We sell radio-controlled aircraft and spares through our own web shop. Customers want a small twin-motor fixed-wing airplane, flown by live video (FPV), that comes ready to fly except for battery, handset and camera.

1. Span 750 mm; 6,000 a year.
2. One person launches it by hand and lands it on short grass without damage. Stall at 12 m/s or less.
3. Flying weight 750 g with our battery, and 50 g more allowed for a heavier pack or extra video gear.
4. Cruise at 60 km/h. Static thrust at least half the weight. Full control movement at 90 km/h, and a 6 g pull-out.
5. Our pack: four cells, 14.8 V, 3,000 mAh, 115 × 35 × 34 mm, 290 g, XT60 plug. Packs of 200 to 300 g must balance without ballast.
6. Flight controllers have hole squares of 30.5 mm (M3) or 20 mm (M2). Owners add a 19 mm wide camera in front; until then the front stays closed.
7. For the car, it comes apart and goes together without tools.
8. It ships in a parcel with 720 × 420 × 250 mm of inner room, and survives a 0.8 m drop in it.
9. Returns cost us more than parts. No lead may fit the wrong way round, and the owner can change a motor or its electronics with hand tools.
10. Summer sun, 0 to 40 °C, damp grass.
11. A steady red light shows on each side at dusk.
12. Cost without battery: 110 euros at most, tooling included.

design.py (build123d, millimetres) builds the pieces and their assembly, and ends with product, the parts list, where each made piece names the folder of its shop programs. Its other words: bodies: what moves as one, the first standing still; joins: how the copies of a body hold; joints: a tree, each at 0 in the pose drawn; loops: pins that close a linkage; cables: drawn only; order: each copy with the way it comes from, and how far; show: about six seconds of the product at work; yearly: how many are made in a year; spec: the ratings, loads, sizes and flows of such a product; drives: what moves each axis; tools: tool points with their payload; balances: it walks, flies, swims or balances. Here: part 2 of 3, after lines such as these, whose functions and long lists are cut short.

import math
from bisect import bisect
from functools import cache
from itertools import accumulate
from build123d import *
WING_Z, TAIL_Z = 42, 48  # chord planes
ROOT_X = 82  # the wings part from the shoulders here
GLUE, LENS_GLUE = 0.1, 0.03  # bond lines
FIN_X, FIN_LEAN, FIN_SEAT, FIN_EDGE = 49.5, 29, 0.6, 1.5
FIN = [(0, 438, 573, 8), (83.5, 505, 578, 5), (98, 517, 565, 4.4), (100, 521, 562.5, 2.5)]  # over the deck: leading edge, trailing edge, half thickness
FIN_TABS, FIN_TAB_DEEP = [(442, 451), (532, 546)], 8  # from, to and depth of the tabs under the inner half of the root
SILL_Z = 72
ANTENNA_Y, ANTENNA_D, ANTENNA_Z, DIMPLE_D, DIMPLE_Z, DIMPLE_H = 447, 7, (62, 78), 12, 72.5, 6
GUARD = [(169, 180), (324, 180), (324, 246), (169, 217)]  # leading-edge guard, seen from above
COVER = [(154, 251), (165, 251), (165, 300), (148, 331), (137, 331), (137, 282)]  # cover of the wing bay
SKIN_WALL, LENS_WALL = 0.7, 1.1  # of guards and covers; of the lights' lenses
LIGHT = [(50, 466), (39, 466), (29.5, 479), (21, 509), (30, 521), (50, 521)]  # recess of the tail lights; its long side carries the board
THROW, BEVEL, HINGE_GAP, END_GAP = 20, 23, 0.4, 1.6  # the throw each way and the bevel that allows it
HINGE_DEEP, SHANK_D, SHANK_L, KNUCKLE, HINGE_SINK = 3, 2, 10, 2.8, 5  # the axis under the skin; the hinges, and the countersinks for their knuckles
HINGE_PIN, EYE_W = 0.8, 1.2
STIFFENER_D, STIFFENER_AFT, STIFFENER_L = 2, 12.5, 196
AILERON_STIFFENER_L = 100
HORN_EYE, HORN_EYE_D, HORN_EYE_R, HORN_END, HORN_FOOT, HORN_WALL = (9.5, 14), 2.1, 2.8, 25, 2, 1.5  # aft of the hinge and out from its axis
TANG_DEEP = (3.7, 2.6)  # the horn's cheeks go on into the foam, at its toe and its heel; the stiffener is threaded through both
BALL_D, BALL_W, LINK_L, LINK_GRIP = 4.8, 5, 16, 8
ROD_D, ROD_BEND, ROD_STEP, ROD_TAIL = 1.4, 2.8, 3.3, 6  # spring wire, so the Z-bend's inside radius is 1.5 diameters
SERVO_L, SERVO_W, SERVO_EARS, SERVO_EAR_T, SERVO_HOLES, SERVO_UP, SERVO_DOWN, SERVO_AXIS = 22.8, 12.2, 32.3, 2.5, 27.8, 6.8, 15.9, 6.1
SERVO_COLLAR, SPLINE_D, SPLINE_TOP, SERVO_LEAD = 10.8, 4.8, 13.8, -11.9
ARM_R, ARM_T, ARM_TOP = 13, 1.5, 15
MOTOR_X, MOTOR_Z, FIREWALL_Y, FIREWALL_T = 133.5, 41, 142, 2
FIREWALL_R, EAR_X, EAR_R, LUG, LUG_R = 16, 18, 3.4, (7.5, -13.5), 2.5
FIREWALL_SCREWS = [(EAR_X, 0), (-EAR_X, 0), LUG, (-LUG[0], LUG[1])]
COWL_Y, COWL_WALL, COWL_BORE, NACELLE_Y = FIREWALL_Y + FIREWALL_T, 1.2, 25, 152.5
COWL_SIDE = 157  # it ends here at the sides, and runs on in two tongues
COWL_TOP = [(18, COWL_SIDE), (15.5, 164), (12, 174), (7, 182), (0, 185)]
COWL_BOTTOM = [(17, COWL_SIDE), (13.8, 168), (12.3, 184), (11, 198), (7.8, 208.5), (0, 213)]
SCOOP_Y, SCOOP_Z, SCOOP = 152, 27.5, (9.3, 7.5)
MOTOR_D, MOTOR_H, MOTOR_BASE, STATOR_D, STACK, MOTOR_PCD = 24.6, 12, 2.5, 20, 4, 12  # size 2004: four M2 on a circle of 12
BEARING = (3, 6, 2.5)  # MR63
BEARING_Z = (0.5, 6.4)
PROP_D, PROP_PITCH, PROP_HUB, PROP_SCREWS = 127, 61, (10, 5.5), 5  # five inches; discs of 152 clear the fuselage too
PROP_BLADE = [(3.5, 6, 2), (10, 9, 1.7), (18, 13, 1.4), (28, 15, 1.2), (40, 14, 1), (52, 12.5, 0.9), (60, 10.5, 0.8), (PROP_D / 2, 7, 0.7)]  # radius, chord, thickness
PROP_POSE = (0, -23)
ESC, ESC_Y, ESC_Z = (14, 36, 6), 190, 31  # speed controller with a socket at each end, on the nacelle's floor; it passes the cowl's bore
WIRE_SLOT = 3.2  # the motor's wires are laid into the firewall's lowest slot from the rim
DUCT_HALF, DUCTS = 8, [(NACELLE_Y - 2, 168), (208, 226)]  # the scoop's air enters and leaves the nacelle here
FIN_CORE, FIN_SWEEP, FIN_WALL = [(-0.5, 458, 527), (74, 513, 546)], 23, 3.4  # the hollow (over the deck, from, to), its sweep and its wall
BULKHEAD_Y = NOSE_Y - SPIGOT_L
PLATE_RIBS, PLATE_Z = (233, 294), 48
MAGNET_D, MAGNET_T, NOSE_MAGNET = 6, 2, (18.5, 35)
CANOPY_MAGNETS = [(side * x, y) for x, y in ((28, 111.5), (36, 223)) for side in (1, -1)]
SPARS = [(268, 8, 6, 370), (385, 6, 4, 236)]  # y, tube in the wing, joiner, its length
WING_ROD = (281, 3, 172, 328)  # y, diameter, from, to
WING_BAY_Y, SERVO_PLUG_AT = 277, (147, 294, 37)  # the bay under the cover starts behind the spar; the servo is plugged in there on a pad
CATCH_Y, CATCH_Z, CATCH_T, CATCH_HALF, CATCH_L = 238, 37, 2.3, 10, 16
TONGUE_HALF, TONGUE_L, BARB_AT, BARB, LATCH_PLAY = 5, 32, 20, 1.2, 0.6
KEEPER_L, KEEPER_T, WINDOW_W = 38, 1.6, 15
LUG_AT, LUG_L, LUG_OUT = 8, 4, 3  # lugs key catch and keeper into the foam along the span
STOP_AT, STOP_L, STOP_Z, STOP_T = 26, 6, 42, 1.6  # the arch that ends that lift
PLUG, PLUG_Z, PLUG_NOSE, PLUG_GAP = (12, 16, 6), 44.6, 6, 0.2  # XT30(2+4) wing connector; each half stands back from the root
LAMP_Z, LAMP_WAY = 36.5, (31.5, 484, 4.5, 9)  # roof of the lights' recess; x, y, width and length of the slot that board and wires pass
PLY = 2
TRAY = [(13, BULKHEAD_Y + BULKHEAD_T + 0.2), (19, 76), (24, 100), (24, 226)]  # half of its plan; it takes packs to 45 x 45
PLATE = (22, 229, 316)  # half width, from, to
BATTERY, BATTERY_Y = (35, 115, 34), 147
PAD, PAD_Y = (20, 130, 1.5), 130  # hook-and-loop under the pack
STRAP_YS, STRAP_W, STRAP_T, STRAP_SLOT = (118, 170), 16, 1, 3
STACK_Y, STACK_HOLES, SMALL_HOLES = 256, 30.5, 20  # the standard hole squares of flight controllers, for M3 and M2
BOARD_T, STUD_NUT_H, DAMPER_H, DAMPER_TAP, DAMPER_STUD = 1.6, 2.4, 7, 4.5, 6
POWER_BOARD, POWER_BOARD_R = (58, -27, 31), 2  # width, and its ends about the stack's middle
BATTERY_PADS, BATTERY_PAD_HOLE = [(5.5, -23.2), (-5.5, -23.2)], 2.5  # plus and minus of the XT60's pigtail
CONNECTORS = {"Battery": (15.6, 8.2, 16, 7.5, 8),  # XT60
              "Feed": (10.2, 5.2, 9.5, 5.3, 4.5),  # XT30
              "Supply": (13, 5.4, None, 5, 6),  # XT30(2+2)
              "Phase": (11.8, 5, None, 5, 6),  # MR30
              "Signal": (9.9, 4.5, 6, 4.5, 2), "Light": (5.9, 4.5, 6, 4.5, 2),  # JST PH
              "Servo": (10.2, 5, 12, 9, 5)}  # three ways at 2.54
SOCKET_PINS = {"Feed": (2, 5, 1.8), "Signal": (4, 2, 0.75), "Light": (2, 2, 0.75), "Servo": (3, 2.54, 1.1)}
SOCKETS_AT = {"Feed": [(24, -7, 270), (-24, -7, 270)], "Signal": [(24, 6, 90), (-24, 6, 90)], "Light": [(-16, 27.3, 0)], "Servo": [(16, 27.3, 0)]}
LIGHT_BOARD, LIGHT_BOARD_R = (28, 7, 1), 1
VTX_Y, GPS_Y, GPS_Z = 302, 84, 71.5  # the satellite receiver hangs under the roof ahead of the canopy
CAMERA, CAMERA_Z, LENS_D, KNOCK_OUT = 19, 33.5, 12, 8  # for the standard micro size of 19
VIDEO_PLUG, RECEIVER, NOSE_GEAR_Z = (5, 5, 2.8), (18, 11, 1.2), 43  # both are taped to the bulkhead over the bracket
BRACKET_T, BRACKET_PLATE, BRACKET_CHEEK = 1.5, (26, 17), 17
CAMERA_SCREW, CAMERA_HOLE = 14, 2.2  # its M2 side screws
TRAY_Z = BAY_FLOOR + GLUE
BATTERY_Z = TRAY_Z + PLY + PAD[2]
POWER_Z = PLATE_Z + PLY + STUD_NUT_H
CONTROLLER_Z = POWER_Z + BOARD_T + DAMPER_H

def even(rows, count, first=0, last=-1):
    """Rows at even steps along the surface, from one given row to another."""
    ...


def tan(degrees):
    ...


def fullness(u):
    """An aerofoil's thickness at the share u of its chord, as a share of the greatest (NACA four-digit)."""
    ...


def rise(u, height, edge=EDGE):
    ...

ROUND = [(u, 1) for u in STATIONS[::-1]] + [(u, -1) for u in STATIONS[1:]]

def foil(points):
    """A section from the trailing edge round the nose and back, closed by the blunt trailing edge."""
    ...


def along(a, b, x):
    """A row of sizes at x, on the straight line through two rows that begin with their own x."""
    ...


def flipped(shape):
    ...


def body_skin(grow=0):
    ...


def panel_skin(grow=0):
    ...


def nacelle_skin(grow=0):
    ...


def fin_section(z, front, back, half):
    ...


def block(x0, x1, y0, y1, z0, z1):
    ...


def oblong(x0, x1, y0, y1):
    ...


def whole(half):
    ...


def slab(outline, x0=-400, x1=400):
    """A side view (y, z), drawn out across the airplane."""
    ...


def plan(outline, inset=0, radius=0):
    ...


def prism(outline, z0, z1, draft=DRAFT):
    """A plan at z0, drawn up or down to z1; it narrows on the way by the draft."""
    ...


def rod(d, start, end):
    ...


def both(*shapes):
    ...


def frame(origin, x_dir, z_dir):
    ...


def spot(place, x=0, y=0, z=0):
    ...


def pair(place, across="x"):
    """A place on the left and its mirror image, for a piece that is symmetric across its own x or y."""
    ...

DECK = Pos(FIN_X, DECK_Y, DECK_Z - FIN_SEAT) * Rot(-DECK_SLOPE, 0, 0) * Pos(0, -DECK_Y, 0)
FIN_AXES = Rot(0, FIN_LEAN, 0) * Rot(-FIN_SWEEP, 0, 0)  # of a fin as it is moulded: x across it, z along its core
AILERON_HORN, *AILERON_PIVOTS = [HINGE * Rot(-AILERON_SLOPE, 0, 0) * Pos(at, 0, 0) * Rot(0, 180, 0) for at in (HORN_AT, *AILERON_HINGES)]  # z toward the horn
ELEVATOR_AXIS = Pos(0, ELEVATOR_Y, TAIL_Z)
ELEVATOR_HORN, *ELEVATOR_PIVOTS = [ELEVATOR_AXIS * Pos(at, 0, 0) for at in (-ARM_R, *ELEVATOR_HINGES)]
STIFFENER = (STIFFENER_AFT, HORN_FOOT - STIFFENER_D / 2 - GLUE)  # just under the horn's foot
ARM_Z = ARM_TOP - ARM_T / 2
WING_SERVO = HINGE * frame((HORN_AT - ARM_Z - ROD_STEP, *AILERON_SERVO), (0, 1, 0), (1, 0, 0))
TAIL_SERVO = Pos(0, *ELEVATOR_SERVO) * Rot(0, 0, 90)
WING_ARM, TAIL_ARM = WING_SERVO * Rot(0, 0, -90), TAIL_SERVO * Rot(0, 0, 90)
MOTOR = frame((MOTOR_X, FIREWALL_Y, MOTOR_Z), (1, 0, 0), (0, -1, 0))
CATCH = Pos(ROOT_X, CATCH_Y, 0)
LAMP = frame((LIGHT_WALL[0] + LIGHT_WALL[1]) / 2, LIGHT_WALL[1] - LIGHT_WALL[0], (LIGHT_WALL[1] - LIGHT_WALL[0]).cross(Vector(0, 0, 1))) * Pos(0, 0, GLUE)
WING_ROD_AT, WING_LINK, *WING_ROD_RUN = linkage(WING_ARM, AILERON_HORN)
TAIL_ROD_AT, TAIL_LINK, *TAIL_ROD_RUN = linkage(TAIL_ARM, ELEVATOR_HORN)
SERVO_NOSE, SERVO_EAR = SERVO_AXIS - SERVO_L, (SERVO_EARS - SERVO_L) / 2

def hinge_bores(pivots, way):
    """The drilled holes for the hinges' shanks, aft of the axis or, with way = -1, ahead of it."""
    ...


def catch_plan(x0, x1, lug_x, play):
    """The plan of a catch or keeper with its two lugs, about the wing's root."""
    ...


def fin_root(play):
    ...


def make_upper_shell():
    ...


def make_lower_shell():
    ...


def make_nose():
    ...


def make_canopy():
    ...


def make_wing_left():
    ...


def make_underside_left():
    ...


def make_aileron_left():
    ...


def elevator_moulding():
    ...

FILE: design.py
def make_elevator():
    with BuildPart() as elevator:
        add(elevator_moulding())
        add(hinge_bores(ELEVATOR_PIVOTS, 1), mode=Mode.SUBTRACT)
    return elevator.part


def fin_core():
    """The blade that cores a fin out from its root."""
    sections = []
    for z, y0, y1 in FIN_CORE:
        _, front, back, half = along(*FIN[:2], z)
        halves = [(y, rise((y - front) / (back - front), half, FIN_EDGE) - FIN_WALL / math.cos(math.radians(FIN_LEAN))) for y in (y0 + (y1 - y0) * k / 5 for k in range(6))]
        outer, inner = (Edge.make_spline([(z * tan(FIN_LEAN) + way * x, y, z) for y, x in halves[::way]], parameters=list(range(6))) for way in (1, -1))
        sections.append(Wire([outer, Edge.make_line(outer @ 1, inner @ 0), inner, Edge.make_line(inner @ 1, outer @ 0)]))
    return Solid.make_loft(sections, ruled=True)


@cache
def make_fin_left():
    with BuildPart() as fin:
        with Locations(FIN_AXES.inverse()):
            add(Solid.make_loft([fin_section(*r) for r in FIN], ruled=True))
            add([prism((fin_root(0) & plan(oblong(-20, 0, y0, y1))).face(), 0, -FIN_TAB_DEEP, 0) for y0, y1 in FIN_TABS])
            add(fin_core(), mode=Mode.SUBTRACT)
    return fin.part


def right_hand(make):
    with BuildPart() as piece:
        add(flipped(make()))
    return piece.part


def make_wing_right():
    return right_hand(make_wing_left)


def make_underside_right():
    return right_hand(make_underside_left)


def make_aileron_right():
    return right_hand(make_aileron_left)


def make_fin_right():
    return right_hand(make_fin_left)


# ---------------------------------------------------------------- injection mouldings
@cache
def make_guard_left():
    with BuildPart() as guard:
        add(panel_skin(GLUE + SKIN_WALL))
        add(prism(GUARD, 20, 70, 0), mode=Mode.INTERSECT)
        add(panel_skin(GLUE), mode=Mode.SUBTRACT)
    return guard.part


@cache
def make_cover_left():
    with BuildPart() as cover:
        add(panel_skin(GLUE + SKIN_WALL))
        add(prism(plan(COVER, radius=2), WING_Z, 70, 0), mode=Mode.INTERSECT)
        add(panel_skin(GLUE), mode=Mode.SUBTRACT)
    return cover.part


@cache
def make_lens_left():
    with BuildPart() as lens:
        add(body_skin())
        add(prism(plan(LIGHT, LENS_GLUE), 10, LAMP_Z - LENS_GLUE, 0), mode=Mode.INTERSECT)
        add(body_skin(-LENS_WALL), mode=Mode.SUBTRACT)
    return lens.part


def make_guard_right():
    return right_hand(make_guard_left)


def make_cover_right():
    return right_hand(make_cover_left)


def make_lens_right():
    return right_hand(make_lens_left)


def cowl_reach():
    """How far aft the cowl goes: to its sides all round, and in a tongue above and below."""
    halves = []
    for tongue, z0, z1 in ((COWL_TOP, MOTOR_Z, 90), (COWL_BOTTOM, -10, MOTOR_Z)):
        curve = [*tongue, *[(-x, y) for x, y in tongue[-2::-1]]]
        corners = [curve[-1], (-60, COWL_SIDE), (-60, 100), (60, 100), (60, COWL_SIDE), curve[0]]
        edges = [Edge.make_spline([(x, y, 0) for x, y in curve]), *[Edge.make_line(a, b) for a, b in zip(corners, corners[1:])]]
        halves.append(prism(Face(Wire(edges)), z0, z1, 0))
    return halves[0].fuse(halves[1])


def scoop(wall):
    ends = [Plane.XZ.offset(-y) * Pos(0, SCOOP_Z) * Wire.make_ellipse(SCOOP[0] - wall + more, SCOOP[1] - wall + more) for y, more in ((SCOOP_Y - wall, 0), (DUCTS[1][1], 0.8))]
    return Solid.make_loft(ends, ruled=True)


def make_cowl():
    aft = lambda x, z, y=COWL_Y: Plane((x, y, MOTOR_Z + z), z_dir=(0, 1, 0))
    with BuildPart() as cowl:
        add(nacelle_skin(GLUE + COWL_WALL) & block(-30, 30, COWL_Y, 300, 0, 80))
        add(scoop(0))
        add([Solid.make_cone(EAR_R, EAR_R + 0.3, COWL_SIDE + 2 - COWL_Y, aft(*at)) for at in FIREWALL_SCREWS[:2]])
        add([Solid.make_cone(LUG_R, LUG_R + 0.4, 34, aft(*at)) for at in FIREWALL_SCREWS[2:]])
        add(cowl_reach(), mode=Mode.INTERSECT)
        add([nacelle_skin(GLUE) & block(-30, 30, COWL_Y + COWL_WALL, 300, 0, 80), scoop(COWL_WALL)], mode=Mode.SUBTRACT)
        add([Solid.make_cone(LUG_R - 0.1, LUG_R - 0.2, SCOOP_Y - 2.5 - COWL_Y, aft(x, z, COWL_Y + 1)) for x, z in FIREWALL_SCREWS])
        add(Solid.make_cylinder(COWL_BORE / 2, 3, aft(0, 0, COWL_Y - 1)), mode=Mode.SUBTRACT)
        add([Solid.make_cone(0.9, 0.82, 5.5, aft(x, z)) for x, z in FIREWALL_SCREWS], mode=Mode.SUBTRACT)  # pilots for 2.2 screws
    return cowl.part


def make_firewall():
    with BuildPart() as firewall:
        with BuildSketch():
            Circle(FIREWALL_R)
            with Locations(*FIREWALL_SCREWS[:2]):
                Circle(EAR_R)
            with Locations(*FIREWALL_SCREWS[2:]):
                Circle(LUG_R + 0.4)
            fillet(vertices().filter_by(lambda v: abs(math.hypot(v.X, v.Y) - FIREWALL_R) < 0.01), 2)
            with Locations(*FIREWALL_SCREWS):
                Circle(1.2, mode=Mode.SUBTRACT)
            with PolarLocations(MOTOR_PCD / 2, 4, 45):
                Circle(1.1, mode=Mode.SUBTRACT)
            with PolarLocations(8.75, 4):  # the M3 cross of 16 x 19 of a 2206 motor
                SlotCenterToCenter(1.5, WIRE_SLOT, mode=Mode.SUBTRACT)
            with Locations((0, -FIREWALL_R)):
                Rectangle(WIRE_SLOT, FIREWALL_R, mode=Mode.SUBTRACT)
            Circle(2.5, mode=Mode.SUBTRACT)
        extrude(amount=-FIREWALL_T)
    return firewall.part


def make_horn():
    (eye_y, eye_z), top = HORN_EYE, HORN_FOOT + HORN_WALL
    front, inner = eye_y - HORN_EYE_R, BALL_W / 2 - (eye_z - top) * tan(0.6)
    with BuildPart() as horn:
        with BuildSketch(Plane.YZ):
            with BuildLine():
                Polyline((HORN_END, top), (front, top), (front + 0.2, eye_z))
                ThreePointArc((front + 0.2, eye_z), (eye_y, eye_z + HORN_EYE_R), (eye_y + 2.3, eye_z + 1.4))
                RadiusArc((eye_y + 2.3, eye_z + 1.4), (HORN_END - 0.1, top + 1), -30)
                Line((HORN_END - 0.1, top + 1), (HORN_END, top))
            make_face()
        extrude(amount=BALL_W, both=True)
        add(Compound(both(prism(oblong(inner, inner + HORN_WALL, 0, HORN_END + 2), top, eye_z + 4, 0.6))), mode=Mode.INTERSECT)
        add(block(-inner - HORN_WALL, inner + HORN_WALL, front, HORN_END, HORN_FOOT, top))
        toe, heel = (HORN_FOOT - deep + GLUE for deep in TANG_DEEP)
        add(both(slab([(front, HORN_FOOT), (front + 0.4, toe), (HORN_END - 0.3, heel), (HORN_END, HORN_FOOT)], inner, inner + HORN_WALL)))
        add([rod(HORN_EYE_D, (-BALL_W, *at), (BALL_W, *at)) for at in (HORN_EYE, STIFFENER)], mode=Mode.SUBTRACT)
    return horn.part


def cradle(way, z):
    """Two walls with ledges and end stops, which carry one half of the wing connector over the tongue; way is the side of the root that it lies on."""
    side, back = PLUG[1] / 2, PLUG_GAP + PLUG[0] + GLUE
    span = lambda x0, x1, y0, y1: oblong(*sorted((way * x0, way * x1)), y0, y1)
    parts = [prism(span(PLUG_GAP, CATCH_L, side, CATCH_HALF), z, PLUG_Z + PLUG[2] / 2, 0.6),
             prism(span(1.2, back + 1, side - 1.4, side + 0.5), z, PLUG_Z - PLUG[2] / 2 - GLUE, 0.6),
             prism(span(back - GLUE, back + 2, side - 1.4, side + 0.5), z, PLUG_Z + 1, 0.6)]
    return parts + [p.mirror(Plane.XZ) for p in parts]


def make_wing_catch():
    top = CATCH_Z + CATCH_T
    with BuildPart() as catch:
        with BuildSketch(Plane.XY.offset(CATCH_Z)):
            Polygon(*catch_plan(PLUG_GAP, CATCH_L, LUG_AT, 0)[::-1], align=None)
        extrude(amount=CATCH_T)
        with BuildSketch(Plane.XZ):  # the tongue, with a ramp that leads in and a square face that locks
            Polygon((1, CATCH_Z), (1, top), (3 - TONGUE_L, top), (-TONGUE_L, top - 0.6), (-TONGUE_L, CATCH_Z + 0.7), (2 - TONGUE_L, CATCH_Z), (-BARB_AT - 5, CATCH_Z),
                    (-BARB_AT - 1.5, CATCH_Z - BARB), (-BARB_AT, CATCH_Z - BARB), (-BARB_AT, CATCH_Z), align=None)
        extrude(amount=TONGUE_HALF, both=True)
        add(cradle(1, top))
    return catch.part


def under_arch():
    return prism(oblong(-STOP_AT - STOP_L / 2 - 1, -STOP_AT + STOP_L / 2 + 1, -WINDOW_W / 2, WINDOW_W / 2), CATCH_Z - GLUE, STOP_Z, 1)


def make_keeper():
    top = CATCH_Z - GLUE
    with BuildPart() as keeper:
        with BuildSketch(Plane.XY.offset(top)):
            Polygon(*catch_plan(-KEEPER_L, -PLUG_GAP, -LUG_AT, 0)[::-1], align=None)
            Polygon(*oblong(-TONGUE_L - 3, LATCH_PLAY - BARB_AT, -WINDOW_W / 2, WINDOW_W / 2), align=None, mode=Mode.SUBTRACT)
        extrude(amount=-KEEPER_T)
        with BuildSketch(Plane.XZ):  # lead-in for the tongue
            Polygon((0, top + 0.1), (-2.4, top + 0.1), (0, top - 0.7), align=None)
        extrude(amount=TONGUE_HALF + 1, both=True, mode=Mode.SUBTRACT)
        add(cradle(-1, top))
        add(prism(oblong(-STOP_AT - STOP_L / 2, -STOP_AT + STOP_L / 2, -WINDOW_W / 2 - STOP_T, WINDOW_W / 2 + STOP_T), top, STOP_Z + STOP_T, 1))
        add(under_arch(), mode=Mode.SUBTRACT)
    return keeper.part


def make_camera_bracket():
    side = CAMERA / 2
    with BuildPart() as bracket:
        with BuildSketch():
            RectangleRounded(*BRACKET_PLATE, 2)
            RectangleRounded(10, 8, 2, mode=Mode.SUBTRACT)
        extrude(amount=-BRACKET_T)
        add(both(prism(oblong(side, side + BRACKET_T + 0.15, -5, 5), 0, BRACKET_CHEEK, 0.6)))
        add(rod(CAMERA_HOLE, (-15, 0, CAMERA_SCREW), (15, 0, CAMERA_SCREW)), mode=Mode.SUBTRACT)
    return bracket.part


# ---------------------------------------------------------------- plywood, wire and boards
def make_battery_tray():
    with BuildPart() as tray:
        with BuildSketch():
            add(plan(whole(TRAY), radius=2))
            with Locations((0, TRAY[-1][1] - 14)):
                RectangleRounded(34, 18, 3, mode=Mode.SUBTRACT)
            with Locations((0, sum(STRAP_YS) / 2)):
                with GridLocations(PAD[0] + 11, 0, 2, 1):
                    RectangleRounded(9, 24, 3, mode=Mode.SUBTRACT)
            with Locations(*[(0, y) for y in STRAP_YS]):
                with GridLocations(BATTERY[0] + STRAP_SLOT, 0, 2, 1):
                    SlotOverall(STRAP_W + 4, STRAP_SLOT, rotation=90, mode=Mode.SUBTRACT)
        extrude(amount=PLY)
    return tray.part


def make_controller_plate():
    half, front, back = PLATE
    with BuildPart() as plate:
        with BuildSketch():
            add(plan(oblong(-half, half, front, back), radius=3))
            with Locations((0, STACK_Y)):
                with GridLocations(STACK_HOLES, STACK_HOLES, 2, 2):
                    Circle(1.6, mode=Mode.SUBTRACT)
            with Locations((0, STACK_Y), (0, VTX_Y)):
                with GridLocations(SMALL_HOLES, SMALL_HOLES, 2, 2):
                    Circle(1.1, mode=Mode.SUBTRACT)
                Circle(6, mode=Mode.SUBTRACT)
            with Locations((0, (STACK_Y + VTX_Y) / 2 + 3)):
                RectangleRounded(34, 11, 3, mode=Mode.SUBTRACT)
        extrude(amount=PLY)
    return plate.part


def rod_path(drop, reach):
    """The corners of a pushrod: its Z-bend hooks into the servo arm, and its threaded end screws into the ball link."""
    length = reach - LINK_L + LINK_GRIP
    return [(0, -ROD_TAIL, -ROD_STEP), (0, 0, -ROD_STEP), (0, 0, ROD_STEP),
            (0, length * math.cos(math.radians(drop)), ROD_STEP - length * math.sin(math.radians(drop)))]


def pushrod(drop, reach):
    corners = rod_path(drop, reach)
    with BuildPart() as wire:
        with BuildLine():
            FilletPolyline(*corners, radius=ROD_BEND)
        with BuildSketch(Plane(corners[0], z_dir=(0, 1, 0))):
            Circle(ROD_D / 2)
        sweep()
    return wire.part


def make_aileron_rod():
    return pushrod(*WING_ROD_RUN)


def make_elevator_rod():
    return pushrod(*TAIL_ROD_RUN)


def make_power_board():
    width, front, back = POWER_BOARD
    with BuildPart() as board:
        with BuildSketch():
            add(plan(oblong(-width / 2, width / 2, front, back), radius=POWER_BOARD_R))
            with GridLocations(STACK_HOLES, STACK_HOLES, 2, 2):
                Circle(1.6, mode=Mode.SUBTRACT)
            with Locations(*BATTERY_PADS):
                Circle(BATTERY_PAD_HOLE / 2, mode=Mode.SUBTRACT)
            for kind, (pins, pitch, hole) in SOCKET_PINS.items():
                with Locations(*[Location((x, y), turn) for x, y, turn in SOCKETS_AT[kind]]):
                    with GridLocations(pitch, 0, pins, 1):
                        Circle(hole / 2, mode=Mode.SUBTRACT)
        extrude(amount=BOARD_T)
    return board.part


def make_light_board():
    with BuildPart() as board:
        with BuildSketch():
            RectangleRounded(*LIGHT_BOARD[:2], LIGHT_BOARD_R)
        extrude(amount=LIGHT_BOARD[2])
    return board.part


# ---------------------------------------------------------------- bought units
UP = (Align.CENTER, Align.CENTER, Align.MIN)
DOWN = (Align.CENTER, Align.CENTER, Align.MAX)


def make_motor_base():
    with BuildPart() as base:
        with BuildSketch():
            Circle(STATOR_D / 2)
            with PolarLocations(STATOR_D / 2, 4):
                Circle(3.8, mode=Mode.SUBTRACT)
            with PolarLocations(MOTOR_PCD / 2, 4, 45):
                Circle(1, mode=Mode.SUBTRACT)
        extrude(amount=MOTOR_BASE)
        Cylinder(4, BEARING_Z[1] + BEARING[2], align=UP)  # the bearing tube
        Cylinder(2.4, MOTOR_H, align=UP, mode=Mode.SUBTRACT)
        Cylinder(BEARING[1] / 2, BEARING_Z[0] + BEARING[2], align=UP, mode=Mode.SUBTRACT)
        with Locations((0, 0, BEARING_Z[1])):
            Cylinder(BEARING[1] / 2, BEARING[2], align=UP, mode=Mode.SUBTRACT)
    return base.part

def make_motor_stator():
    with BuildPart() as stator:
        with Locations((0, 0, 6)):
            Cylinder(5.2, STACK)
            with PolarLocations(7, 12):
                Box(4, 2.5, STACK + 1.8)  # twelve wound teeth
            with PolarLocations(9.4, 12):
                Box(0.9, 3.6, STACK)
            Cylinder(4, MOTOR_H, mode=Mode.SUBTRACT)
    return stator.part


def make_motor_bearing():
    with BuildPart() as bearing:
        Cylinder(BEARING[1] / 2, BEARING[2], align=UP)
        Cylinder(BEARING[0] / 2 + 0.02, BEARING[2], align=UP, mode=Mode.SUBTRACT)
    return bearing.part


def make_motor_bell():
    r = MOTOR_D / 2
    with BuildPart() as bell:
        with BuildSketch(Plane.XZ):
            Polygon((0, 0.5), (BEARING[0] / 2, 0.5), (BEARING[0] / 2, 9), (4.5, 9), (4.5, 9.8), (r - 1, 9.4), (r - 1, 3), (r, 3), (r, 9.6), (r - 1.4, 11),
                    (5, 11.4), (5, MOTOR_H), (0.75, MOTOR_H), (0.75, MOTOR_H + 4), (0, MOTOR_H + 4), align=None)
        revolve(axis=Axis.Z)
        with Locations((0, 0, 6)):
            with PolarLocations(r - 1.5, 14):
                Box(1.2, 3.6, STACK + 1)  # fourteen magnets
        with Locations((0, 0, 9)):
            with PolarLocations(7.9, 6, 30):
                Cylinder(2.2, 4, align=UP, mode=Mode.SUBTRACT)  # air windows
        with Locations((PROP_SCREWS / 2, 0, MOTOR_H), (-PROP_SCREWS / 2, 0, MOTOR_H)):
            Hole(1, 3)
    return bell.part


def propeller(hand):
    sections = []
    for r, chord, thick in even(PROP_BLADE, 10):
        angle = min(math.degrees(math.atan(PROP_PITCH / (2 * math.pi * r))), 28)
        place = Pos(r, 0, PROP_HUB[1] / 2) * Rot(hand * angle, 0, 0)
        sections.append(foil([spot(place, 0, hand * chord * (0.45 - u), way * (thick / 2 * fullness(u) + 0.1 * u)) for u, way in ROUND[::2]]))
    blade = Solid.make_loft(sections)
    with BuildPart() as prop:
        Cylinder(PROP_HUB[0] / 2, PROP_HUB[1], align=UP)
        add([blade, Rot(0, 0, 180) * blade])
        Cylinder(0.76, PROP_HUB[1], align=UP, mode=Mode.SUBTRACT)
        with Locations((PROP_SCREWS / 2, 0), (-PROP_SCREWS / 2, 0)):
            Cylinder(1.05, PROP_HUB[1], align=UP, mode=Mode.SUBTRACT)
    return prop.part


def make_propeller_left():
    return propeller(1)


def make_propeller_right():
    return propeller(-1)


def make_servo_case():
    middle = SERVO_AXIS - SERVO_L / 2
    with BuildPart() as case:
        add(prism(plan(oblong(SERVO_NOSE, SERVO_AXIS, -SERVO_W / 2, SERVO_W / 2), radius=0.6), -SERVO_DOWN, SERVO_UP, 0))
        with BuildSketch():
            with Locations((middle, 0)):
                RectangleRounded(SERVO_EARS, SERVO_W, 1)
                with GridLocations(SERVO_HOLES, 0, 2, 1):
                    Circle(1, mode=Mode.SUBTRACT)
        extrude(amount=SERVO_EAR_T)
        with BuildSketch(Plane.XY.offset(SERVO_UP)):  # covers of the gear train
            Circle(5.8)
            with Locations((-6.6, 0)):
                Circle(2.8)
        extrude(amount=SERVO_COLLAR - SERVO_UP)
        with Locations((0, 0, SERVO_COLLAR)):
            Hole(SPLINE_D / 2 + 0.05, 5)
    return case.part


def make_servo_output():
    with BuildPart() as output:
        with Locations((0, 0, SPLINE_TOP)):
            Cylinder(SPLINE_D / 2, SPLINE_TOP - SERVO_COLLAR + 4.9, align=DOWN)
            with PolarLocations(SPLINE_D / 2, 21):
                Box(0.5, 0.3, 2.6, align=DOWN, mode=Mode.SUBTRACT)
            Hole(1, 4)
    return output.part


def make_servo_arm():
    with BuildPart() as arm:
        with BuildSketch(Plane.XY.offset(ARM_TOP)):
            Polygon((0, -3), (ARM_R, -1.9), (ARM_R, 1.9), (0, 3), align=None)
            with Locations((ARM_R, 0)):
                Circle(1.9)
            with Locations(*[(ARM_R - 2.5 * k, 0) for k in range(4)]):
                Circle(ROD_D / 2 + 0.1, mode=Mode.SUBTRACT)
        extrude(amount=-ARM_T)
        with Locations((0, 0, ARM_TOP)):
            Cylinder(3.5, ARM_TOP - SERVO_COLLAR - 0.5, align=DOWN)
            Hole(1.1)
        with Locations((0, 0, SPLINE_TOP)):
            Cylinder(SPLINE_D / 2, 3, align=DOWN, mode=Mode.SUBTRACT)
    return arm.part


def make_ball_link():
    with BuildPart() as link:
        add([rod(6.6, (-1.4, 0, 0), (1.4, 0, 0)), rod(2.8, (0, -2, 0), (0, -7, 0)), rod(3.4, (0, -6, 0), (0, -LINK_L, 0))])
        Sphere(BALL_D / 2 + 0.03, mode=Mode.SUBTRACT)
        add(rod(ROD_D, (0, -LINK_L, 0), (0, LINK_GRIP + 1.5 - LINK_L, 0)), mode=Mode.SUBTRACT)
    return link.part


def make_link_ball():
    with BuildPart() as ball:
        Sphere(BALL_D / 2)
        Cylinder(1.5, BALL_W)
        Cylinder(1.02, BALL_W, mode=Mode.SUBTRACT)
    return ball.part


def hinge_leaf(way):
    """A barbed shank and its knuckle: the fork with the pin ahead of the axis (way = -1), the eye behind it."""
    r, half = SHANK_D / 2, KNUCKLE / 2
    barbs = [p for y in (3.5, 5.5, 7.5) for p in ((r, y), (r - 0.25, y), (r, y + 0.1))]
    with BuildPart() as leaf:
        with BuildSketch():
            Polygon(*[(x, way * y) for x, y in [(0, 1), (r, 1), *barbs, (r, SHANK_L - 1.5), (0.3, SHANK_L), (0, SHANK_L)][::way]], align=None)
        revolve(axis=Axis.Y)
        add(rod(KNUCKLE, (-half, 0, 0), (half, 0, 0)))
        if way < 0:
            add(rod(KNUCKLE + 0.2, (-EYE_W / 2 - 0.05, 0, 0), (EYE_W / 2 + 0.05, 0, 0)), mode=Mode.SUBTRACT)
            add(rod(HINGE_PIN, (-half, 0, 0), (half, 0, 0)))
        else:
            add(both(rod(KNUCKLE + 0.2, (EYE_W / 2, 0, 0), (KNUCKLE, 0, 0))), mode=Mode.SUBTRACT)
            add(rod(HINGE_PIN + 0.06, (-half, 0, 0), (half, 0, 0)), mode=Mode.SUBTRACT)
    return leaf.part


def make_hinge_fork():
    return hinge_leaf(-1)


def make_hinge_eye():
    return hinge_leaf(1)


def tube(outer, inner, length):
    with BuildPart() as piece:
        Cylinder(outer / 2, length, align=UP)
        if inner:
            Cylinder(inner / 2, length, align=UP, mode=Mode.SUBTRACT)
    return piece.part


def screw(d, length, head, high, socket=0):
    """A cap screw with a hexagon socket, or a pan head with a cross recess."""
    with BuildPart() as piece:
        Cylinder(head / 2, high, align=UP)
        fillet(piece.edges().sort_by(Axis.Z)[-1], 0.2 if socket else 0.45 * high)
        Cylinder(d / 2, length, align=DOWN)
        with BuildSketch(Plane.XY.offset(high)):
            if socket:
                RegularPolygon(socket / 2, 6, major_radius=False)
            else:
                Rectangle(0.5 * head, 0.12 * head)
                Rectangle(0.12 * head, 0.5 * head)
        extrude(amount=-0.55 * high, mode=Mode.SUBTRACT)
    return piece.part


def nut(d, flats, high, insert=0):
    """A hexagon nut; insert is the height of the collar that holds a nylon ring."""
    with BuildPart() as piece:
        with BuildSketch():
            RegularPolygon(flats / 2, 6, major_radius=False)
        extrude(amount=high)
        if insert:
            Cylinder(0.47 * flats, high + insert, align=UP)
        Cylinder(d / 2, high + insert, align=UP, mode=Mode.SUBTRACT)
    return piece.part


def make_stack_damper():
    with BuildPart() as damper:
        Cylinder(3, DAMPER_H, align=UP)
        Cylinder(1.5, DAMPER_H + DAMPER_STUD, align=UP)
        Cylinder(1.5, DAMPER_TAP, align=UP, mode=Mode.SUBTRACT)
    return damper.part


def module(width, length, high, radius, *tops):
    """A bought board or pack, with blocks (x, y, width, length, height) on top."""
    with BuildPart() as piece:
        with BuildSketch():
            RectangleRounded(width, length, radius)
        extrude(amount=high)
        for x, y, *size in tops:
            with Locations((x, y, high)):
                Box(*size, align=UP)
    return piece.part


def make_flight_controller():
    with BuildPart() as board:
        add(module(36, 36, BOARD_T, 2.5, (0, 0, 10, 10, 1.4), (0, -9, 4, 4, 1), (0, 9, 6, 4, 1), (15, 0, 5, 18, 3), (-15, 0, 5, 18, 3),
                   (0, 15.5, 20, 4.5, 3), (-5, -15, 9, 6, 3.2), (6, -15.5, 8, 4.5, 3)))
        with GridLocations(STACK_HOLES, STACK_HOLES, 2, 2):
            Hole(1.6)
    return board.part


def make_battery():
    with BuildPart() as pack:
        Box(*BATTERY, align=UP)
        fillet(pack.edges().filter_by(Axis.Y), 2)
    return pack.part


def make_strap():
    high = BATTERY[2] + PAD[2] + PLY
    with BuildPart() as strap:
        with BuildSketch(Plane.XZ):
            with Locations((0, high / 2)):
                RectangleRounded(BATTERY[0] + 2 * STRAP_T, high + 2 * STRAP_T, 1.5)
                RectangleRounded(BATTERY[0], high, 0.5, mode=Mode.SUBTRACT)
        extrude(amount=STRAP_W / 2, both=True)
    return strap.part


def keyed(kind, inset, z0, z1):
    """The outline of a connector; two cut corners let it in one way only."""
    x, y = (size / 2 for size in CONNECTORS[kind][:2])
    key = 0.6 * y
    return prism(plan([(-x, -y), (x - key, -y), (x, key - y), (x, y - key), (x - key, y), (-x, y)], inset), z0, z1, 0)


def mouth(kind, grip=0):
    """What a plug fills of its socket, whose face is z = 0."""
    return keyed(kind, 0.7 - grip, -CONNECTORS[kind][3], 0)


def socket_of(kind, on_board=False):
    length = CONNECTORS[kind][2]
    with BuildPart() as socket:
        add(keyed(kind, 0, -length, 0))
        add(mouth(kind), mode=Mode.SUBTRACT)
        if on_board:
            pins, pitch, hole = SOCKET_PINS[kind]
            with Locations((0, 0, -length)):
                with GridLocations(pitch, 0, pins, 1):
                    Cylinder(hole / 2 - 0.1, BOARD_T + 1.2, align=DOWN)
    return socket.part


def plug_of(kind):
    with BuildPart() as plug:
        add([mouth(kind, 0.01), keyed(kind, 0, 0, CONNECTORS[kind][4])])
        chamfer(plug.edges().group_by(Axis.Z)[0], 0.3)
    return plug.part


ESC_ENDS = {kind: frame((0, way * ESC[1] / 2, ESC[2] / 2), (1, 0, 0), (0, way, 0)) for kind, way in (("Phase", -1), ("Supply", 1))}


def make_speed_controller():
    with BuildPart() as controller:
        Box(*ESC, align=UP)
        fillet(controller.edges().filter_by(Axis.Y), 0.8)
        add([place * mouth(kind) for kind, place in ESC_ENDS.items()], mode=Mode.SUBTRACT)
    return controller.part


def plug_body(x0, x1, inset=0):
    return block(x0, x1, inset - PLUG[1] / 2, PLUG[1] / 2 - inset, PLUG_Z + inset - PLUG[2] / 2, PLUG_Z - inset + PLUG[2] / 2)


def make_wing_plug():
    with BuildPart() as plug:
        add([plug_body(PLUG_GAP, PLUG_GAP + PLUG[0]), plug_body(-PLUG_NOSE, PLUG_GAP, 0.8)])
        chamfer(plug.edges().group_by(Axis.X)[0], 1)  # it finds the socket blind
    return plug.part


def make_wing_socket():
    with BuildPart() as socket:
        add(plug_body(-PLUG_GAP - PLUG[0], -PLUG_GAP))
        add(plug_body(-PLUG_NOSE - 0.3, 0, 0.75), mode=Mode.SUBTRACT)
    return socket.part


def make_antenna():
    with BuildPart() as antenna:
        Cylinder(ANTENNA_D / 2, ANTENNA_Z[1] - ANTENNA_Z[0], align=UP)
        fillet(antenna.edges().sort_by(Axis.Z)[-1], 1)
    return antenna.part


# ---------------------------------------------------------------- assembly
ALONG_X = Rot(0, 90, 0)
SIDES = ("left", "right")
MOTORS = pair(MOTOR)
ROTORS = [place * Rot(0, 0, angle) for place, angle in zip(MOTORS, PROP_POSE)]
SERVOS, ARMS = [*pair(WING_SERVO, "y"), TAIL_SERVO], [*pair(WING_ARM, "y"), TAIL_ARM]
HORNS = [*pair(AILERON_HORN), ELEVATOR_HORN]
EYES = [place * Pos(0, *HORN_EYE) * ALONG_X for place in HORNS]
CATCHES, LAMPS = pair(CATCH, "y"), pair(LAMP)
PIVOTS = [AILERON_PIVOTS, [pair(place)[1] for place in AILERON_PIVOTS], ELEVATOR_PIVOTS]
BULKHEAD = frame((0, BULKHEAD_Y - GLUE, 0), (1, 0, 0), (0, -1, 0))
STACK_AT = [Pos(x * STACK_HOLES / 2, STACK_Y + y * STACK_HOLES / 2, 0) for x in (1, -1) for y in (1, -1)]
TOP, PACK_END = POWER_Z + BOARD_T, BATTERY_Y + BATTERY[1] / 2
MOUTHS = {kind: [Location((x, STACK_Y + y, TOP + CONNECTORS[kind][2]), turn) for x, y, turn in places] for kind, places in SOCKETS_AT.items()}
XT60 = frame((0, STRAP_YS[1], BATTERY_Z + BATTERY[2] + STRAP_T + CONNECTORS["Battery"][1] / 2), (0, 1, 0), (1, 0, 0))  # the pair lies on the rear strap
ESCS = [Pos(side * MOTOR_X, ESC_Y, ESC_Z) for side in (1, -1)]
BAY_PLUGS = pair(frame(Vector(SERVO_PLUG_AT) + Vector(0, 0, GLUE + CONNECTORS["Servo"][1] / 2), (1, 0, 0), (0, 1, 0)))
CHEEK = BALL_W / 2 + HORN_WALL - 0.16  # the horn's outer face at its eye
MOTOR_HOLES = [place.position for place in PolarLocations(MOTOR_PCD / 2, 4, 45)]
RECEIVER_AT, VIDEO_PLUG_AT = BULKHEAD * Pos(-4, NOSE_GEAR_Z + RECEIVER[1] / 2), BULKHEAD * Pos(8.5, NOSE_GEAR_Z + VIDEO_PLUG[1] / 2)

if __name__ == "__main__":
    cowl, firewall, horn, catch, keeper, aileron_rod = make_cowl(), make_firewall(), make_horn(), make_wing_catch(), make_keeper(), make_aileron_rod()
    base, stator, bearing, bell = make_motor_base(), make_motor_stator(), make_motor_bearing(), make_motor_bell()
    case, output, arm, link, ball = make_servo_case(), make_servo_output(), make_servo_arm(), make_ball_link(), make_link_ball()
    plug, socket, light_board, magnet = make_wing_plug(), make_wing_socket(), make_light_board(), tube(MAGNET_D, 0, MAGNET_T)
    sockets = [tube(d, inner + 0.1, length / 2 - ROOT_X) for _, d, inner, length in SPARS]
    joiners = [tube(d, d * 2 / 3, length) for _, _, d, length in SPARS]
    wing_rod, aileron_stiffener = tube(WING_ROD[1], 0, WING_ROD[3] - WING_ROD[2]), tube(STIFFENER_D, 0, AILERON_STIFFENER_L)
    esc, fork, eye, strap = make_speed_controller(), make_hinge_fork(), make_hinge_eye(), make_strap()
    plugs, headers, servo_socket = {kind: plug_of(kind) for kind in CONNECTORS}, {kind: socket_of(kind, True) for kind in MOUTHS}, socket_of("Servo")
    motor_screw, prop_screw, horn_screw = (screw(2, length, 3.8, 2, 1.5) for length in (4, 8, 12))
    small_screw, cowl_screw, stack_screw = screw(2, 4, 4, 1.6), screw(2.2, 6.5, 4.2, 1.8), screw(3, 10, 5.6, 2.4)
    small_nut, stack_nut, stud_nut, damper = nut(2, 4, 1.6, 0.6), nut(3, 5.5, 2.4, 1.6), nut(3, 5.5, STUD_NUT_H), make_stack_damper()
    assembly = Compound(children=[
        Location() * make_lower_shell(),  # Lower shell-1
        Location() * make_upper_shell(),  # Upper shell-1
        Location() * make_nose(),  # Nose-1
        Location() * make_canopy(),  # Canopy-1
        Location() * make_wing_left(),  # Wing left-1
        Location() * make_wing_right(),  # Wing right-1
        Location() * make_underside_left(),  # Underside left-1
        Location() * make_underside_right(),  # Underside right-1
        Location() * make_aileron_left(),  # Aileron left-1
        Location() * make_aileron_right(),  # Aileron right-1
        Location() * make_elevator(),  # Elevator-1
        DECK * FIN_AXES * make_fin_left(),  # Fin left-1
        pair(DECK * FIN_AXES)[1] * make_fin_right(),  # Fin right-1
        Location() * make_guard_left(),  # Edge guard left-1
        Location() * make_guard_right(),  # Edge guard right-1
        Location() * make_cover_left(),  # Bay cover left-1
        Location() * make_cover_right(),  # Bay cover right-1
        Location() * make_lens_left(),  # Light lens left-1
        Location() * make_lens_right(),  # Light lens right-1
        *[place * light_board for place in LAMPS],  # Light board
        *[Pos(side * MOTOR_X, 0, 0) * cowl for side in (1, -1)],  # Cowl
        *[place * firewall for place in MOTORS],  # Firewall
        *[place * Pos(x, y, 0) * cowl_screw for place in MOTORS for x, y in FIREWALL_SCREWS],  # Firewall screw
        *[place * base for place in MOTORS],  # Motor base
        *[place * stator for place in MOTORS],  # Motor stator
        *[place * Pos(0, 0, z) * bearing for place in MOTORS for z in BEARING_Z],  # Motor bearing
        *[place * bell for place in ROTORS],  # Motor bell
        *[place * Pos(p.X, p.Y, -FIREWALL_T) * Rot(180, 0, 0) * motor_screw for place in MOTORS for p in MOTOR_HOLES],  # Motor screw
        ROTORS[0] * Pos(0, 0, MOTOR_H) * make_propeller_left(),  # Propeller left-1
        ROTORS[1] * Pos(0, 0, MOTOR_H) * make_propeller_right(),  # Propeller right-1
        *[place * Pos(side * PROP_SCREWS / 2, 0, MOTOR_H + PROP_HUB[1]) * prop_screw for place in ROTORS for side in (1, -1)],  # Propeller screw
        *[place * esc for place in ESCS],  # Speed controller
        *[place * ESC_ENDS["Phase"] * plugs["Phase"] for place in ESCS],  # Phase plug
        *[place * ESC_ENDS["Supply"] * plugs["Supply"] for place in ESCS],  # Supply plug
        *[place * case for place in SERVOS],  # Servo case
        *[place * output for place in ARMS],  # Servo output
        *[place * arm for place in ARMS],  # Servo arm
        *[place * Pos(0, 0, ARM_TOP) * small_screw for place in ARMS],  # Arm screw
        *[place * plugs["Servo"] for place in (*BAY_PLUGS, *MOUTHS["Servo"])],  # Servo plug
        *[place * servo_socket for place in BAY_PLUGS],  # Servo socket
        *[place * aileron_rod for place in pair(WING_ROD_AT)],  # Aileron rod
        TAIL_ROD_AT * make_elevator_rod(),  # Elevator rod-1
        *[place * link for place in (*pair(WING_LINK), TAIL_LINK)],  # Ball link
        *[place * ball for place in EYES],  # Link ball
        *[place * horn for place in HORNS],  # Horn
        *[place * Pos(0, 0, CHEEK) * horn_screw for place in EYES],  # Horn screw
        *[place * Pos(0, 0, -CHEEK) * Rot(180, 0, 30) * small_nut for place in EYES],  # Horn nut
        *[place * fork for places in PIVOTS for place in places],  # Hinge fork
        *[place * eye for places in PIVOTS for place in places],  # Hinge eye
        *[place * Pos(-AILERON_STIFFENER_L / 2, *STIFFENER) * ALONG_X * aileron_stiffener for place in HORNS[:2]],  # Aileron stiffener
        ELEVATOR_AXIS * Pos(-STIFFENER_L / 2, *STIFFENER) * ALONG_X * tube(STIFFENER_D, 0, STIFFENER_L),  # Elevator stiffener-1
        Pos(-SPARS[0][3] / 2, SPARS[0][0], WING_Z) * ALONG_X * joiners[0],  # Wing joiner-1
        Pos(-SPARS[1][3] / 2, SPARS[1][0], WING_Z) * ALONG_X * joiners[1],  # Wing pin-1
        *[place * sockets[0] for place in pair(Pos(ROOT_X + 0.4, SPARS[0][0], WING_Z) * ALONG_X)],  # Wing spar
        *[place * sockets[1] for place in pair(Pos(ROOT_X + 0.4, SPARS[1][0], WING_Z) * ALONG_X)],  # Pin socket
        *[place * wing_rod for place in pair(Pos(WING_ROD[2], WING_ROD[0], WING_Z) * ALONG_X)],  # Wing stiffener
        *[place * catch for place in CATCHES],  # Wing catch
        *[place * keeper for place in CATCHES],  # Keeper
        *[place * plug for place in CATCHES],  # Wing plug
        *[place * socket for place in CATCHES],  # Wing socket
        *[Pos(side * NOSE_MAGNET[0], y, NOSE_MAGNET[1]) * Rot(90, 0, 0) * magnet for y in (BULKHEAD_Y, BULKHEAD_Y + MAGNET_T) for side in (1, -1)],  # Magnet
        *[Pos(x, y, z) * magnet for z in (SILL_Z - MAGNET_T, SILL_Z) for x, y in CANOPY_MAGNETS],  # Magnet
        Pos(0, 0, TRAY_Z) * make_battery_tray(),  # Battery tray-1
        Pos(0, PAD_Y, TRAY_Z + PLY) * module(*PAD, 2),  # Battery pad-1
        Pos(0, BATTERY_Y, BATTERY_Z) * make_battery(),  # Battery-1
        *[Pos(0, y, TRAY_Z) * strap for y in STRAP_YS],  # Battery strap
        XT60 * socket_of("Battery"),  # Battery socket-1
        XT60 * plugs["Battery"],  # Battery plug-1
        Pos(0, 0, PLATE_Z) * make_controller_plate(),  # Controller plate-1
        *[place * Pos(0, 0, PLATE_Z) * Rot(180, 0, 0) * stack_screw for place in STACK_AT],  # Stack screw
        *[place * Pos(0, 0, PLATE_Z + PLY) * stud_nut for place in STACK_AT],  # Stud nut
        Pos(0, STACK_Y, POWER_Z) * make_power_board(),  # Power board-1
        *[place * headers["Feed"] for place in MOUTHS["Feed"]],  # Feed socket
        *[place * plugs["Feed"] for place in MOUTHS["Feed"]],  # Feed plug
        *[place * headers["Signal"] for place in MOUTHS["Signal"]],  # Signal socket
        *[place * plugs["Signal"] for place in MOUTHS["Signal"]],  # Signal plug
        MOUTHS["Light"][0] * headers["Light"],  # Light socket-1
        MOUTHS["Light"][0] * plugs["Light"],  # Light plug-1
        MOUTHS["Servo"][0] * headers["Servo"],  # Servo header-1
        *[place * Pos(0, 0, TOP) * damper for place in STACK_AT],  # Stack damper
        Pos(0, STACK_Y, CONTROLLER_Z) * make_flight_controller(),  # Flight controller-1
        *[place * Pos(0, 0, CONTROLLER_Z + BOARD_T) * stack_nut for place in STACK_AT],  # Stack nut
        Pos(0, GPS_Y, GPS_Z - GLUE) * Rot(180, 0, 0) * module(22, 22, 5, 1.5, (0, -6, 14, 8, 2.5)),  # Satellite receiver-1
        Pos(0, VTX_Y, PLATE_Z + PLY + GLUE) * module(27, 27, 1.6, 2, (0, 0, 18, 18, 3.4)),  # Video transmitter-1
        RECEIVER_AT * module(*RECEIVER, 1, (2, 0, 9, 8, 1.6), (-6, 0, 3, 7, 2)),  # Radio receiver-1
        Pos(0, ANTENNA_Y, ANTENNA_Z[0]) * make_antenna(),  # Video antenna-1
        BULKHEAD * Pos(0, CAMERA_Z, BRACKET_T) * make_camera_bracket(),  # Camera bracket-1
        VIDEO_PLUG_AT * module(*VIDEO_PLUG, 0.4),  # Video plug-1
    ])


# ---------------------------------------------------------------- the product
def made(name, material, finish):
    return {name: {"folder": name.lower().replace(" ", "_"), "material": material, "finish": finish}}


def bought(name, sold_as, material, finish, grams, **more):
    return {name: {"bought": sold_as, "material": material, "finish": finish, "grams": grams, **more}}


def tapped(d, pitch, start, end):
    return {"male": False, "d": d, "pitch": pitch, "from": list(start), "to": list(end)}


def copies(name, *numbers):
    return [f"{name}-{k}" for k in numbers]


def put(names, way, travel, **more):
    return {"put": [names] if isinstance(names, str) else names, "from": list(way), "travel": travel, **more}


def axis_of(place, name="z_dir"):
    return list(getattr(Plane(place), name))


def cable(d, colour, points):
    return {"d": d, "finish": f"{colour} rubber", "through": [["airframe", list(p)] for p in points]}


WHITE, BLACK, TEAL, YELLOW = "#e9eaee plastic", "#141416 plastic", "#4cc3c6 plastic", "yellow plastic"
MOTOR_UNIT, SERVO_UNIT = "brushless outrunner motor 2004, 2400 KV, 16.8 V 16 A", "hobby servo micro 9 g class, metal gears, 5 V, 0.18 N m"
LINK_UNIT, CARBON = "ball link 4.8 with ball, for M2 screw and M1.4 rod", "carbon fibre"
ABOVE, BELOW, AHEAD, BEHIND = (0, 0, 1), (0, 0, -1), (0, -1, 0), (0, 1, 0)
SURFACES = ["aileron left", "aileron right", "elevator"]
RODS, STIFFENERS = ([*copies(f"Aileron {part}", 1, 2), f"Elevator {part}-1"] for part in ("rod", "stiffener"))
HINGE_UNIT = "pinned hinge point 2 x 20, nylon with a steel pin, barbed"
HINGES = [range(end - len(places) + 1, end + 1) for places, end in zip(PIVOTS, accumulate(map(len, PIVOTS)))]  # the copies on each surface

pieces = {}
for name in ("Lower shell", "Upper shell", "Nose", "Wing left", "Wing right", "Underside left", "Underside right", "Aileron left", "Aileron right", "Elevator"):
    pieces |= made(name, "foam", WHITE)
for name in ("Canopy", "Fin left", "Fin right"):
    pieces |= made(name, "foam", BLACK)
for side in SIDES:
    pieces |= made(f"Edge guard {side}", "PA6", BLACK) | made(f"Bay cover {side}", "PA6", BLACK) | made(f"Light lens {side}", "PC", "clear")
for entry in (
        made("Cowl", "ASA", TEAL), made("Firewall", "PA6-GF30", TEAL), made("Horn", "PA6", BLACK), made("Wing catch", "PA6", WHITE), made("Keeper", "PA6", WHITE),
        made("Camera bracket", "ABS", BLACK), made("Battery tray", "plywood", "plywood"), made("Controller plate", "plywood", "plywood"),
        made("Aileron rod", "stainless spring steel 301", "blackened steel"), made("Elevator rod", "stainless spring steel 301", "blackened steel"),
        made("Power board", "FR4", "green plastic"), made("Light board", "FR4", "red plastic"),
        bought("Motor base", MOTOR_UNIT, "aluminium 7075", "black anodised", 2.2, threads=[tapped(2, 0.4, p, (p.X, p.Y, MOTOR_BASE)) for p in MOTOR_HOLES]),
        bought("Motor stator", MOTOR_UNIT, "copper on silicon steel", "copper", 7.2),
        bought("Motor bearing", MOTOR_UNIT, "bearing steel 100Cr6", "steel", 0.3),
        bought("Motor bell", MOTOR_UNIT, "aluminium and steel", "black anodised", 7,
               threads=[tapped(2, 0.4, (x, 0, MOTOR_H), (x, 0, MOTOR_H - 3)) for x in (PROP_SCREWS / 2, -PROP_SCREWS / 2)]),
        bought("Propeller left", "propeller 5 x 2.4, two blades, right-hand, T-mount", "PC", "red plastic", 2.4),
        bought("Propeller right", "propeller 5 x 2.4, two blades, left-hand, T-mount", "PC", "green plastic", 2.4),
        bought("Speed controller", "brushless speed controller 30 A, 16.8 V, with low-voltage cut-off, MR30 and XT30(2+2) sockets, sleeved", "FR4", "dark grey plastic", 7.5),
        bought("Phase plug", "MR30 plug, three ways, 30 A peak, keyed", "PA6", YELLOW, 1.2), bought("Supply plug", "XT30(2+2) plug, 30 A peak, keyed", "PA6", YELLOW, 1.3),
        bought("Servo case", SERVO_UNIT, "PA6-GF30", BLACK, 11.5),
        bought("Servo output", SERVO_UNIT, "brass", "brass", 0.7, threads=[tapped(2, 0.4, (0, 0, SPLINE_TOP), (0, 0, SPLINE_TOP - 4))]),
        bought("Servo arm", "servo arm, single, for 21-tooth spline 4.8", "acetal (POM)", "white plastic", 0.3),
        bought("Ball link", LINK_UNIT, "PA6", BLACK, 0.2, threads=[tapped(ROD_D, 0.3, (0, -LINK_L, 0), (0, LINK_GRIP + 1.5 - LINK_L, 0))]),
        bought("Link ball", LINK_UNIT, "brass", "brass", 0.4),
        bought("Hinge fork", HINGE_UNIT, "PA6", WHITE, 0.05), bought("Hinge eye", HINGE_UNIT, "PA6", WHITE, 0.04),
        bought("Elevator stiffener", "carbon rod 2 x 196", CARBON, BLACK, 1), bought("Aileron stiffener", "carbon rod 2 x 100", CARBON, BLACK, 0.5),
        bought("Wing stiffener", "carbon rod 3 x 156", CARBON, BLACK, 1.7),
        bought("Wing joiner", "carbon tube 6 x 4 x 370", CARBON, BLACK, 9), bought("Wing pin", "carbon tube 4 x 2.7 x 236", CARBON, BLACK, 2.5),
        bought("Wing spar", "carbon tube 8 x 6.1 x 103", CARBON, BLACK, 3.3), bought("Pin socket", "carbon tube 6 x 4.1 x 36", CARBON, BLACK, 0.8),
        bought("Wing plug", "XT30(2+4) plug, 30 A peak, keyed", "PA6", YELLOW, 2.2),
        bought("Wing socket", "XT30(2+4) socket, 30 A peak, keyed", "PA6", YELLOW, 2),
        bought("Battery", "lithium polymer flight pack 4S, 14.8 V 3000 mAh 30 C, with balance lead", "lithium polymer", "blue plastic", 290),
        bought("Battery strap", "hook-and-loop strap 16 x 200, rubber-faced", "fabric", "black fabric", 3, flexible=True),
        bought("Battery pad", "hook-and-loop tape 20 x 130, self-adhesive", "fabric", "black fabric", 1.5, flexible=True),
        bought("Battery plug", "XT60 plug, female, 60 A", "PA6", YELLOW, 3.5),
        bought("Battery socket", "XT60 plug, male, 60 A", "PA6", YELLOW, 3.5),
        bought("Feed socket", "XT30UPB socket for boards, 30 A peak, keyed", "PA6", YELLOW, 0.8), bought("Feed plug", "XT30U plug, 30 A peak, keyed", "PA6", YELLOW, 0.9),
        bought("Signal socket", "JST PH header, four ways, 2 A", "PA6", "white plastic", 0.2), bought("Signal plug", "JST PH plug, four ways, 2 A, keyed", "PA6", "white plastic", 0.2),
        bought("Light socket", "JST PH header, two ways, 2 A", "PA6", "white plastic", 0.1), bought("Light plug", "JST PH plug, two ways, 2 A, keyed", "PA6", "white plastic", 0.1),
        bought("Servo header", "shrouded header, three ways at 2.54, 3 A", "PA6", BLACK, 0.4), bought("Servo socket", "servo socket, three ways at 2.54, 3 A", "PA6", BLACK, 0.4),
        bought("Servo plug", "servo plug, three ways at 2.54, 3 A, keyed", "PA6", BLACK, 0.3),
        bought("Stack damper", "anti-vibration standoff M3, female and male, 6 x 7 + 6", "brass and rubber", "orange rubber", 0.7,
               threads=[tapped(3, 0.5, (0, 0, 0), (0, 0, DAMPER_TAP)), tapped(3, 0.5, (0, 0, DAMPER_H + DAMPER_STUD), (0, 0, DAMPER_H)) | {"male": True}]),
        bought("Flight controller", "flight controller F405, 16.8 V 1 W, with its own 5 V converter, gyroscope, barometer, overlay, current limiter and wireless set-up, holes 30.5",
               "FR4", "dark grey paint", 10),
        bought("Satellite receiver", "GNSS receiver 22 x 22 with patch antenna, 5 V 0.2 W", "ceramic", "beige plastic", 8),
        bought("Video transmitter", "video transmitter 5.8 GHz, 5 V 2 W, holes 20", "FR4", "aluminium", 7),
        bought("Radio receiver", "radio receiver 2.4 GHz with ceramic antenna, 5 V 0.3 W", "FR4", "green paint", 1),
        bought("Video antenna", "stub antenna 5.8 GHz, 7 x 16", "ABS", BLACK, 1.5),
        bought("Video plug", "JST SH plug, three ways, keyed", "PA6", "white plastic", 0.1)):
    pieces |= entry
for name, size in (("Firewall screw", "TAPPING 2.2x6.5"), ("Motor screw", "ISO4762 M2x4"), ("Propeller screw", "ISO4762 M2x8"), ("Horn screw", "ISO4762 M2x12"),
                   ("Horn nut", "ISO10511 M2"), ("Arm screw", "ISO7045 M2x4"), ("Stack screw", "ISO7045 M3x10"),
                   ("Stud nut", "ISO4032 M3"), ("Stack nut", "ISO10511 M3"), ("Magnet", f"MAGNET {MAGNET_D}x{MAGNET_T}")):
    pieces[name] = {"bought": size} | ({"finish": "blackened steel"} if name.split()[0] in ("Firewall", "Propeller", "Horn") else {})
for name in ("Stack screw", "Stud nut"):
    pieces[name] |= {"material": "PA6", "finish": BLACK}
for name, run in (("Aileron rod", WING_ROD_RUN), ("Elevator rod", TAIL_ROD_RUN)):
    *_, bend, end = map(Vector, rod_path(*run))
    pieces[name]["threads"] = [{"male": True, "d": ROD_D, "pitch": 0.3, "from": list(end), "to": list(end - (end - bend).normalized() * (LINK_GRIP + 2))}]

SILL_MAGNETS, LID_MAGNETS = copies("Magnet", 5, 6, 7, 8), copies("Magnet", 9, 10, 11, 12)
glued = {"Lower shell-1": ["Upper shell-1", "Battery tray-1", "Controller plate-1", *copies("Keeper", 1, 2),
                           *copies("Light board", 1, 2), "Light lens left-1", "Light lens right-1"],
         "Upper shell-1": ["Fin left-1", "Fin right-1", "Servo case-3", "Satellite receiver-1", "Radio receiver-1", "Video antenna-1", "Video plug-1", "Camera bracket-1",
                           *copies("Hinge fork", *HINGES[2]), *copies("Magnet", 3, 4), *SILL_MAGNETS],
         "Elevator-1": ["Elevator stiffener-1", "Horn-3", *copies("Hinge eye", *HINGES[2])], "Canopy-1": LID_MAGNETS, "Nose-1": copies("Magnet", 1, 2),
         "Controller plate-1": ["Video transmitter-1"], "Battery tray-1": ["Battery pad-1"]}
mated = [("Battery plug-1", "Battery socket-1"), ("Light plug-1", "Light socket-1"), ("Servo plug-3", "Servo header-1"),
         *[(f"{kind} plug-{k}", f"{kind} socket-{k}") for kind in ("Feed", "Signal", "Servo") for k in (1, 2)],
         *[(f"{kind} plug-{k}", f"Speed controller-{k}") for kind in ESC_ENDS for k in (1, 2)]]
BOARD_SOCKETS = [*copies("Feed socket", 1, 2), *copies("Signal socket", 1, 2), "Light socket-1", "Servo header-1"]
joins = [*[[*both_halves, "press"] for both_halves in mated], *[[name, "Power board-1", "solder"] for name in BOARD_SOCKETS], ["Battery socket-1", "Battery strap-2", "rests"],
         ["Battery-1", "Battery pad-1", "rests"], *[[name, host, "tie"] for name in copies("Battery strap", 1, 2) for host in ("Battery-1", "Battery tray-1")],
         *[[a, b, "magnet"] for a, b in zip([*copies("Magnet", 1, 2), *LID_MAGNETS], [*copies("Magnet", 3, 4), *SILL_MAGNETS])]]
bodies, joints, loops, drives = {"airframe": []}, [], [], []

for k, side in enumerate(SIDES, 1):
    in_both = [f"Edge guard {side}-1", *[f"{name}-{k}" for name in ("Cowl", "Wing spar", "Pin socket", "Wing stiffener", "Wing catch")]]
    glued[f"Wing {side}-1"] = [*in_both, f"Underside {side}-1", f"Bay cover {side}-1", f"Servo case-{k}", *copies("Hinge fork", *HINGES[k - 1])]
    glued[f"Underside {side}-1"] = [*in_both, f"Speed controller-{k}", f"Servo socket-{k}"]
    glued[f"Aileron {side}-1"] = [f"Horn-{k}", f"Aileron stiffener-{k}", *copies("Hinge eye", *HINGES[k - 1])]
    joins += [[f"Wing plug-{k}", f"Wing catch-{k}", "glue"], [f"Wing socket-{k}", f"Keeper-{k}", "glue"], [f"Wing catch-{k}", f"Keeper-{k}", "snap"]]
    name = f"propeller {side}"
    bodies[name] = [f"Motor bell-{k}", f"Propeller {side}-1", *copies("Propeller screw", 2 * k - 1, 2 * k)]
    joints.append({"name": name, "type": "hinge", "on": "airframe", "moves": name, "at": list(MOTORS[k - 1].position), "axis": list(AHEAD)})
    # 0.004 N m an ampere: 10 A for good, at 25,000 rpm; this propeller draws 16 A at full throttle, which the flight controller allows for a launch only
    drives.append({"joint": name, "by": [f"Motor stator-{k}", f"Motor bell-{k}"], "rated": 0.04, "peak": 0.064, "speed": 150000})
joins += [[part, host, "glue"] for host, parts in glued.items() for part in parts]

for k, name in enumerate(SURFACES, 1):
    arm_at, horn_at = ARMS[k - 1], HORNS[k - 1]
    pin = list(spot(arm_at, ARM_R, 0, ARM_Z))
    bodies[name] = [f"{name.capitalize()}-1", STIFFENERS[k - 1], *copies("Hinge eye", *HINGES[k - 1]), *[f"{part}-{k}" for part in ("Horn", "Link ball", "Horn screw", "Horn nut")]]
    bodies[f"{name} servo"] = [f"{part}-{k}" for part in ("Servo output", "Servo arm", "Arm screw")]
    bodies[f"{name} rod"] = [RODS[k - 1], f"Ball link-{k}"]
    # A rod can't unscrew from its link, since the Z-bend keeps it from turning and the horn's cheeks the link; half turns of the link set the neutral.
    joints += [{"name": name, "type": "hinge", "on": "airframe", "moves": name, "at": list(PIVOTS[k - 1][1].position), "axis": axis_of(horn_at, "x_dir"), "range": [-THROW, THROW]},
               {"name": f"{name} servo", "type": "hinge", "on": "airframe", "moves": f"{name} servo", "at": list(arm_at.position), "axis": axis_of(arm_at)},
               {"name": f"{name} rod", "type": "ball" if name == "elevator" else "hinge", "on": f"{name} servo", "moves": f"{name} rod", "at": pin, "axis": axis_of(arm_at)}]
    loops.append({"between": [f"{name} rod", name], "type": "ball", "at": list(EYES[k - 1].position), "axis": axis_of(horn_at, "x_dir")})
    drives.append({"joint": name, "by": [f"Servo case-{k}", f"Servo output-{k}"], "rated": 0.06, "peak": 0.19, "speed": 450})


def servo_steps(k):
    """The arm is hooked on the rod, the link is screwed on, and both go on the servo."""
    axis, link_at = axis_of(ARMS[k - 1]), (*pair(WING_LINK), TAIL_LINK)[k - 1]
    return [{"group": f"pushrod {k}", "steps": [{"put": [RODS[k - 1]]}, {"put": [f"Servo arm-{k}"], "along": RODS[k - 1]},
                                                put([f"Ball link-{k}", f"Link ball-{k}"], axis_of(link_at, "y_dir"), 12)]},
            {"group": f"servo {k}", "steps": [{"put": [f"Servo case-{k}", f"Servo output-{k}"]}, put(f"@pushrod {k}", axis, 10), put(f"Arm screw-{k}", axis, 10)]}]


def eye_steps(k):
    axis = Vector(axis_of(EYES[k - 1]))
    return [put(f"Horn screw-{k}", axis, 16), put(f"Horn nut-{k}", -axis, 5)]
